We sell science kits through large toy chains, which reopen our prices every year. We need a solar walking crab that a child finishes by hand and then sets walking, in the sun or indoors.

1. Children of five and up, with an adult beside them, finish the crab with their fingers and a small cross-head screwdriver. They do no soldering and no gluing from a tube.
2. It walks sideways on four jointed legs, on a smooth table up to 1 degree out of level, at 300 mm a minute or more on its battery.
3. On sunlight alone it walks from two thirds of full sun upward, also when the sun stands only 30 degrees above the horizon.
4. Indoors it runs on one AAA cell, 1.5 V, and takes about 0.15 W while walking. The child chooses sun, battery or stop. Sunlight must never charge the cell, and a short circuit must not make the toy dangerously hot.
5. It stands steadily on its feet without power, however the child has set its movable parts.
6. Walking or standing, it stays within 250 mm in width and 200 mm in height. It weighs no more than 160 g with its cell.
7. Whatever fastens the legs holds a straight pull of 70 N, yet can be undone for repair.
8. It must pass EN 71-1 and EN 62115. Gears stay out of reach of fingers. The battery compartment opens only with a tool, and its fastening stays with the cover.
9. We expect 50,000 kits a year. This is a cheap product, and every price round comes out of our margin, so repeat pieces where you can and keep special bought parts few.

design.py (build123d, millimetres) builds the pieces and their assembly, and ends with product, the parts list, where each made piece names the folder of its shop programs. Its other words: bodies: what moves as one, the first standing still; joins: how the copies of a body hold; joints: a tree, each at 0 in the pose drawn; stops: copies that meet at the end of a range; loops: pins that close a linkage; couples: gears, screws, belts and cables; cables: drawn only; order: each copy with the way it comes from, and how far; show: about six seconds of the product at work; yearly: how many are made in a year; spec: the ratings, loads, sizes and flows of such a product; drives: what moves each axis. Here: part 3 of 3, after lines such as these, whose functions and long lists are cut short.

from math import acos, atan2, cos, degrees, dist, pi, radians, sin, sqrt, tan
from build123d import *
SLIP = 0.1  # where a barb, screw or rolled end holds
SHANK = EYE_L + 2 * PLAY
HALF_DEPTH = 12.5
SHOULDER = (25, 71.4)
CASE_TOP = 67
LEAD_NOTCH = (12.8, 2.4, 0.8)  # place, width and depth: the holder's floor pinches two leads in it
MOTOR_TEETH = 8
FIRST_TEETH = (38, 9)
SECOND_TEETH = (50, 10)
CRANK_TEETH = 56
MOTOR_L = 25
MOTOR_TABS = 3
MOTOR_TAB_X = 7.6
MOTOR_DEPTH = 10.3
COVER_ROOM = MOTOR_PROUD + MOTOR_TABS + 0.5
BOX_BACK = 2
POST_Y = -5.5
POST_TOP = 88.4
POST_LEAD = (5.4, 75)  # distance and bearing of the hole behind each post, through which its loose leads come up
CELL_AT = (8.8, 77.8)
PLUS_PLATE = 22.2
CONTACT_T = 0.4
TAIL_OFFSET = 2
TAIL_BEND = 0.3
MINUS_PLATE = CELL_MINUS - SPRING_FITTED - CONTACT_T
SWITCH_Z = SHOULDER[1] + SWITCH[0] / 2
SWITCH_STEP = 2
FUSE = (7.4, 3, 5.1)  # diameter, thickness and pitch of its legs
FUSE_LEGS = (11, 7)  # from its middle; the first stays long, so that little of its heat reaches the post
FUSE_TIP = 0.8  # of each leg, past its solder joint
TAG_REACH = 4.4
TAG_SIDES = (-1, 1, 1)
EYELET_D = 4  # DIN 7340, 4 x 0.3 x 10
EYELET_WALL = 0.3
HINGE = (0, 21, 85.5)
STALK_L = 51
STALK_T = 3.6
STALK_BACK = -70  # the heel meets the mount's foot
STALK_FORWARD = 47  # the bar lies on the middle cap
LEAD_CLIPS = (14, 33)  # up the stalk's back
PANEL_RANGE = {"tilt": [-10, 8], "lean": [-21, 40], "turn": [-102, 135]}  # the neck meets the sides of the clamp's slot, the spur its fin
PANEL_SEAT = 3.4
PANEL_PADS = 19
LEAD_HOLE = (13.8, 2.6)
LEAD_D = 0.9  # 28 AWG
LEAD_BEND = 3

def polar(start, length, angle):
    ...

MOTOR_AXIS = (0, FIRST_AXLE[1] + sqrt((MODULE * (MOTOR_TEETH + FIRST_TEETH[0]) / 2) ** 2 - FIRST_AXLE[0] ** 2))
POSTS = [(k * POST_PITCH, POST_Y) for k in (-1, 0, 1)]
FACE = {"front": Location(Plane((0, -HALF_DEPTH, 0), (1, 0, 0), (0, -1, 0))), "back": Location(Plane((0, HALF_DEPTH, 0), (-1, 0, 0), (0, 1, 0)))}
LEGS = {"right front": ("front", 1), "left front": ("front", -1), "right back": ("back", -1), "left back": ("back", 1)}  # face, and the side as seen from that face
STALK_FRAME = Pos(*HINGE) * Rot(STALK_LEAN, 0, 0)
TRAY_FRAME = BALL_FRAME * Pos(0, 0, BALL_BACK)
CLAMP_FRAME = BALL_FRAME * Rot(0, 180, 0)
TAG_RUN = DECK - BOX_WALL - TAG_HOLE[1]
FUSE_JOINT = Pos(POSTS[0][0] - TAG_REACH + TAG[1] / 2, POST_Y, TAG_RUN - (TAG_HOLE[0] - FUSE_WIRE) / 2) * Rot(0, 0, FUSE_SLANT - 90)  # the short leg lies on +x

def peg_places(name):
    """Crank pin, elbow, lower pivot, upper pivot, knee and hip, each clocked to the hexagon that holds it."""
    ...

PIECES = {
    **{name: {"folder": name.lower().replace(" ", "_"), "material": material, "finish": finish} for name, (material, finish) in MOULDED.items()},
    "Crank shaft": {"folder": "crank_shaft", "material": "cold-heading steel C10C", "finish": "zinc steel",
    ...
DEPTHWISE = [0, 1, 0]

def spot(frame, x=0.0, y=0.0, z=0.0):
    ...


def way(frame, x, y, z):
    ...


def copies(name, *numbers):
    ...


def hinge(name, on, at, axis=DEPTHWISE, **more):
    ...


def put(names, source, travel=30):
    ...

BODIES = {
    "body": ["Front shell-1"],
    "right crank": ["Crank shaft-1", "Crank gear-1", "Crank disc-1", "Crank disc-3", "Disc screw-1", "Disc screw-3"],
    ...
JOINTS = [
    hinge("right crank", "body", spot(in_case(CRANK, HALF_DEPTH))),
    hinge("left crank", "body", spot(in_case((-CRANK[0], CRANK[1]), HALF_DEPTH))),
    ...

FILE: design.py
JOINS = [
    # Axles, crank gears and discs are only snug: axles and gears lie captive, screws hold the discs, and the hexagon carries the torque
    *[[pin, "Front shell-1", "press"] for pin in copies("Steel pin", 1, 2)],
    *[[f"Crank gear-{k}", f"Crank shaft-{k}", "press"] for k in (1, 2)],
    *[[f"Crank disc-{k}", f"Crank shaft-{2 - k % 2}", "press"] for k in (1, 2, 3, 4)],
    ["Motor pinion-1", "Motor shaft-1", "press"],
    *[[f"Eyelet-{k}", "Battery holder-1", "stake"] for k in (1, 2, 3)],
    *[[f"Eyelet-{k}", f"Solder tag-{k}", "stake"] for k in (1, 2, 3)],
    *[[f"Terminal cap-{k}", f"Eyelet-{k}", "press"] for k in (1, 2, 3)],
    *[[contact, "Battery holder-1", "press"] for contact in copies("Battery contact", 1, 2)],  # snug in their grooves; their bent tails keep them there
    ["Battery spring-1", "Battery contact-1", "solder"],
    ["Fuse-1", "Solder tag-1", "solder"],
    ["Battery holder-1", "Front shell-1", "snap"],
    ["Stalk mount-1", "Battery holder-1", "snap"],
    ["Hinge pin-1", "Stalk-1", "press"],
    ["Solar panel-1", "Panel tray-1", "snap"],
    ["Solar cell-1", "Solar panel-1", "glue"],  # cell and conductor are soldered to the board and potted in its epoxy
    ["Solar conductor-1", "Solar cell-1", "glue"],
    ["Eye white-1", "Right claw-1", "glue"],
    ["Eye white-2", "Left claw-1", "glue"],
]
LOOPS, LEG_STEPS = [], []
for number, (name, (face, hand)) in enumerate(LEGS.items(), 1):
    pair, out, crank = 1 if face == "front" else 2, way(FACE[face], 0, 0, 1), f"{name.split()[0]} crank"
    arm, leg_copy = f"{'Right' if hand > 0 else 'Left'} connecting arm-{pair}", f"{name.capitalize()} leg-1"
    lower, upper = f"Lower rocker-{number}", f"{face.capitalize()} upper rocker-{2 - number % 2}"
    pegs = copies("Peg", *range(6 * number - 5, 6 * number + 1))
    shell_copy = "Front shell-1" if face == "front" else "Rear shell-1"
    pin_at, elbow_at, lower_at, upper_at, knee_at, hip_at = [spot(place, z=SHANK / 2) for place in peg_places(name)]
    BODIES[crank].append(pegs[0])
    BODIES.update({f"{name} arm": [arm, pegs[4]], f"{name} lower rocker": [lower, pegs[1]], f"{name} upper rocker": [upper, pegs[5]], f"{name} leg": [leg_copy]})
    JOINTS += [hinge(f"{name} arm", crank, pin_at), hinge(f"{name} lower rocker", "body", lower_at), hinge(f"{name} upper rocker", "body", upper_at), hinge(f"{name} leg", f"{name} arm", knee_at)]
    LOOPS += [{"between": [f"{name} arm", f"{name} lower rocker"], "at": elbow_at, "axis": DEPTHWISE}, {"between": [f"{name} leg", f"{name} upper rocker"], "at": hip_at, "axis": DEPTHWISE}]
    JOINS += [[peg_copy, seat, "snap"] for peg_copy, seat in zip(pegs, (f"Crank disc-{number}", lower, shell_copy, shell_copy, arm, upper))]
    LEG_STEPS += [put(step, out, 20) for step in ([lower], pegs[2:3], [arm], pegs[:2], [upper], pegs[3:4], [leg_copy], pegs[4:])]

FRONT, BACK, ABOVE, BELOW = [0, -1, 0], [0, 1, 0], [0, 0, 1], [0, 0, -1]
# Motor and panel come with their leads on, and the holder's own leads are soldered in its group, so nothing is soldered later.
# The panel's leads are threaded through the tray before it is clipped in. With the holder still loose, the four free ends go up through its deck
# and from above into the eyelets, and the caps follow; the holder then comes down on them in the rear shell's notches. The leads have no steps
ORDER = [
    {"put": ["Front shell-1"]},
    put(copies("Steel pin", 1, 2), BACK), put(["First gear-1"], BACK), put(["Second gear-1"], BACK),
    put(copies("Crank disc", 1, 2), FRONT),
    # A setting pin through each crank gear's hole into the front shell finds the tooth; the pins come out before the case is closed.
    put(copies("Crank shaft", 1, 2), BACK), put(copies("Disc screw", 1, 2), FRONT), put(copies("Crank gear", 1, 2), BACK),
    # The rear shell finds the first axle with its round seat, then the second with its slot; its spigots enter last.
    put(["Rear shell-1"], BACK), put(copies("Screw", 1, 2, 3, 4), FRONT),
    put(copies("Crank disc", 3, 4), BACK), put(copies("Disc screw", 3, 4), BACK),
    {"group": "motor", "steps": [{"put": ["Motor-1", "Motor shaft-1"]}, put(["Motor pinion-1"], FRONT)]},
    put(["@motor"], BACK, 40), put(["Motor cover-1"], BACK), put(copies("Screw", 5, 6), BACK),
    # The panel is not pushed in square: one end goes under the fixed hook, then it springs past the others and the latch
    {"group": "aerial", "steps": [{"put": ["Panel tray-1"]}, put(["Solar panel-1", "Solar cell-1", "Solar conductor-1"], way(TRAY_FRAME, 0, 0, 1)),
                                  put(["Friction ring-2"], way(CLAMP_FRAME, 0, 0, 1)), put(["Stalk-1"], way(CLAMP_FRAME, 0, 0, 1)),
                                  {"put": ["Ball clamp-1"], "path": [way(CLAMP_FRAME, 0, *move) for move in ((0.4, 1.35), (2.2, 0.75), (20, 0))]}, put(copies("Screw", 9, 10), way(CLAMP_FRAME, 0, 0, 1)),
                                  put(["Stalk mount-1"], FRONT), put(["Hinge pin-1"], [1, 0, 0]), put(["Friction ring-1"], [-1, 0, 0]), put(["Step screw-1"], [-1, 0, 0])]},
    {"group": "holder", "steps": [{"put": ["Battery holder-1"]}, put(copies("Solder tag", 1, 2, 3), BELOW), put(copies("Eyelet", 1, 2, 3), ABOVE), put(["Battery contact-2"], ABOVE),
                                  {"group": "minus contact", "steps": [{"put": ["Battery contact-1"]}, put(["Battery spring-1"], [1, 0, 0])]}, put(["@minus contact"], ABOVE),
                                  put(["Selector-1", "Selector lever-1"], BELOW), {"put": ["Fuse-1"], "path": [way(FUSE_JOINT, 0, 2 * FUSE_TIP, 0), [0, 0, -30]]},
                                  put(["@aerial"], ABOVE), put(copies("Terminal cap", 1, 2, 3), ABOVE, 15)]},
    put(["@holder"], ABOVE), put(copies("Screw", 7, 8), BACK),
    {"put": ["Cell-1"], "path": [[0, 0, 10.5], [-70, 0, 0]]},
    {"put": ["Battery cover-1"], "path": [[-2.5, 0, 0], [0, 0, 6], [-70, 0, 0]]}, put(["Captive screw-1"], ABOVE),
    *LEG_STEPS,
    put(["Right claw-1", "Left claw-1"], FRONT), put(copies("Screw", 11, 12), BACK, 45),
    *[put([f"Eye white-{k}", f"Eye pupil-{k}", f"Eye dome-{k}"], FRONT) for k in (1, 2)],
]


def lead(colour, *corners):
    """A lead along (body, point) corners, each rounded to the bend radius."""
    points = [Vector(point) for _, point in corners]
    runs = [(b - a).normalized() for a, b in zip(points, points[1:])]
    through = [[corners[0][0], list(points[0]), list(runs[0])]]
    for (body, _), point, before, after in zip(corners[1:], points[1:], runs, runs[1:]):
        reach = LEAD_BEND * tan(radians(before.get_angle(after)) / 2)
        through += [[body, list(point - before * reach), list(before)], [body, list(point + after * reach), list(after)]]
    return {"d": LEAD_D, "finish": f"{colour} plastic", "through": through + [[corners[-1][0], list(points[-1]), list(runs[-1])]]}


def fixed(*points):
    return [("body", point) for point in points]


def over_post(post, across, level):
    """From that height up through the deck behind the left (0), middle (1) or right (2) post, and in under its cap."""
    centre, top = polar(POSTS[post], across, POST_LEAD[1] - 90), POST_TOP + EYELET_WALL + LEAD_D / 2
    rise, end = polar(centre, *POST_LEAD), polar(centre, EYELET_D / 2 + SLIP, POST_LEAD[1])
    return fixed((*rise, level), (*rise, top), (*end, top))


def to_tag(post, start):
    """From that x into the hole of a post's solder tag."""
    return fixed((start, POST_Y, TAG_RUN), (POSTS[post][0] + TAG_SIDES[post] * TAG_REACH, POST_Y, TAG_RUN))


def from_motor(side):
    tab, turn, x = MOTOR_DEPTH + MOTOR_L + MOTOR_TABS - HALF_DEPTH, HALF_DEPTH + COVER_ROOM + 5, side * (LEAD_NOTCH[0] - 0.5)
    return fixed((side * MOTOR_TAB_X, tab, MOTOR_AXIS[1]), (side * MOTOR_TAB_X, turn, MOTOR_AXIS[1]), (x, turn, NOTCH_RUN), (x, 7, NOTCH_RUN))


def from_panel(side):
    """From its pad over the tray's rib and through the clips on the stalk's back, with a slack loop at the ball and one at the hinge."""
    back, x, flat, out = (STALK_T + LEAD_D) / 2, side * (LEAD_NOTCH[0] + 0.5), PANEL_SEAT - LEAD_D / 2, LEAD_HOLE[0] - 0.6
    return [("panel", spot(TRAY_FRAME, side * across, 0, z)) for across, z in ((PANEL_PADS, flat), (out, flat), (out, -16))] + [
        *[("stalk", spot(STALK_FRAME, side * across, y, z)) for across, y, z in ((2.5, 11, STALK_L - 9), (1, back, LEAD_CLIPS[1] + 4), (1, back, LEAD_CLIPS[0] - 4))],
        *fixed((side, HINGE[1] + 11, HINGE[2] + 4), (side * 5, HINGE[1] + 11, HINGE[2] - 8), (x + side * 2, HINGE[1] + 2, NOTCH_RUN + 2), (x, HINGE[1] - 4, NOTCH_RUN), (x, 7, NOTCH_RUN))]


def from_selector(pin, x, level):
    z = SWITCH_Z + SWITCH_STEP * (pin - 1.5)
    return fixed((x, CELL_AT[0] - 0.2, z), (x, BOX_BACK + 2.1, z), (x, BOX_BACK + 2.1, level))


FUSE_FEED = spot(FUSE_JOINT, FUSE[2], FUSE_LEGS[0] - FUSE_LEGS[1])  # on the fuse's short leg
NOTCH_RUN, LOW_RUN, MIDDLE_RUN = SHOULDER[1] - LEAD_NOTCH[2] / 2, CASE_TOP + 1, CASE_TOP + 2.3
TAIL_X, TAIL_Y, TAIL_Z = -1.6, CELL_AT[0] - TAIL_OFFSET, SHOULDER[1] - TAIL_BEND - CONTACT_T - LEAD_D / 2  # a contact's solder hole
# Supply rails: the AAA cell, 1.5 V and 0.44 A at stall, behind a 0.5 A resettable fuse; or the panel, one cell of 6.2 cm2, 0.5 V and 0.18 A in full sun. The motor needs no driver.
# The selector takes the cell (down) or the panel (up), so the panel never charges the cell; its middle position is the stop. The leads are 28 AWG (1.4 A)
# Left post: minus of motor and panel, and on its tag the fuse. Middle post: motor plus, and on its tag the selector's common pin. Right post: panel plus, and on its tag the selector's top pin.
# The gear case's roof keeps all leads off the gears. Those under the caps are drawn to the end of their insulation; their bare strands go on down beside the stem
CABLES = [
    lead("black", *from_motor(-1), *over_post(0, 0.5, MIDDLE_RUN + 0.7)),  # motor minus
    lead("red", *from_motor(1), *fixed((LEAD_NOTCH[0] - 0.5, 0, MIDDLE_RUN + 1)), *over_post(1, 0, TAG_RUN - 1)),  # motor plus
    lead("black", *from_panel(-1), *over_post(0, -0.5, MIDDLE_RUN + 0.7)),  # panel minus
    lead("red", *from_panel(1), *over_post(2, 0, MIDDLE_RUN + 0.7)),  # panel plus
    lead("black", *fixed((MINUS_PLATE + TAIL_X, TAIL_Y, TAIL_Z), (-20.5, TAIL_Y, TAIL_Z), (*FUSE_FEED[:2], LOW_RUN), FUSE_FEED)),  # cell minus, to the fuse
    lead("red", *fixed((25.4, CELL_AT[0] - 0.3, SWITCH_Z - 1.5 * SWITCH_STEP), (25.4, TAIL_Y, TAIL_Z), (PLUS_PLATE + TAIL_X, TAIL_Y, TAIL_Z))),  # cell plus, to the selector's bottom pin
    lead("red", *from_selector(1, 24.8, MIDDLE_RUN), *fixed((19.5, BOX_BACK + 2.1, MIDDLE_RUN), (17.5, -3, MIDDLE_RUN + 1)), *to_tag(1, 9)),  # selector's common pin
    lead("red", *from_selector(3, 25.8, LOW_RUN), *fixed((18.4, BOX_BACK + 2.1, LOW_RUN), (21.8, POST_Y, LOW_RUN + 0.5)), *to_tag(2, 21.8)),  # selector's top pin
]

product = {
    "name": "Solar walking crab",
    "yearly": 50000,
    "pieces": PIECES,
    "bodies": BODIES,
    "joins": JOINS,
    "joints": JOINTS,
    "loops": LOOPS,
    "couples": [
        {"follows": "second gear", "drive": "right crank", "ratio": -CRANK_TEETH / SECOND_TEETH[1], "between": ["Second gear-1", "Crank gear-1"]},
        {"follows": "left crank", "drive": "second gear", "ratio": -SECOND_TEETH[1] / CRANK_TEETH, "between": ["Crank gear-2", "Second gear-1"]},
        {"follows": "first gear", "drive": "second gear", "ratio": -SECOND_TEETH[0] / FIRST_TEETH[1], "between": ["First gear-1", "Second gear-1"]},
        {"follows": "rotor", "drive": "first gear", "ratio": -FIRST_TEETH[0] / MOTOR_TEETH, "between": ["Motor pinion-1", "First gear-1"]},
    ],
    # Walking asks up to 30, which is 0.1 A, or 57% of full sun. On the cell the cranks make 20 turns a minute, on the panel 5.
    "drives": [{"joint": "right crank", "by": ["Motor-1", "Motor shaft-1"], "rated": 0.037, "peak": 0.175, "speed": 120, "brake": False}],
    "stops": [{"joint": "stalk", "at": STALK_BACK, "between": ["Stalk-1", "Stalk mount-1"]}, {"joint": "stalk", "at": STALK_FORWARD, "between": ["Stalk-1", "Terminal cap-2"]},
              *[{"joint": f"panel.{name}", "at": end, "between": ["Ball clamp-1", "Stalk-1"]} for name, ends in PANEL_RANGE.items() for end in ends]],
    "cables": CABLES,
    "order": ORDER,
    "show": [{"move": {"stalk": -30, "panel.turn": 30}, "seconds": 0.8}, {"move": {"selector": -SWITCH_STEP}, "seconds": 0.3}, {"move": {"right crank": 720}, "seconds": 5.3, "steady": True}],
    "spec": {"size": [193, None, 147], "grams": 145, "volts": 1.5, "watts": 0.15},
}
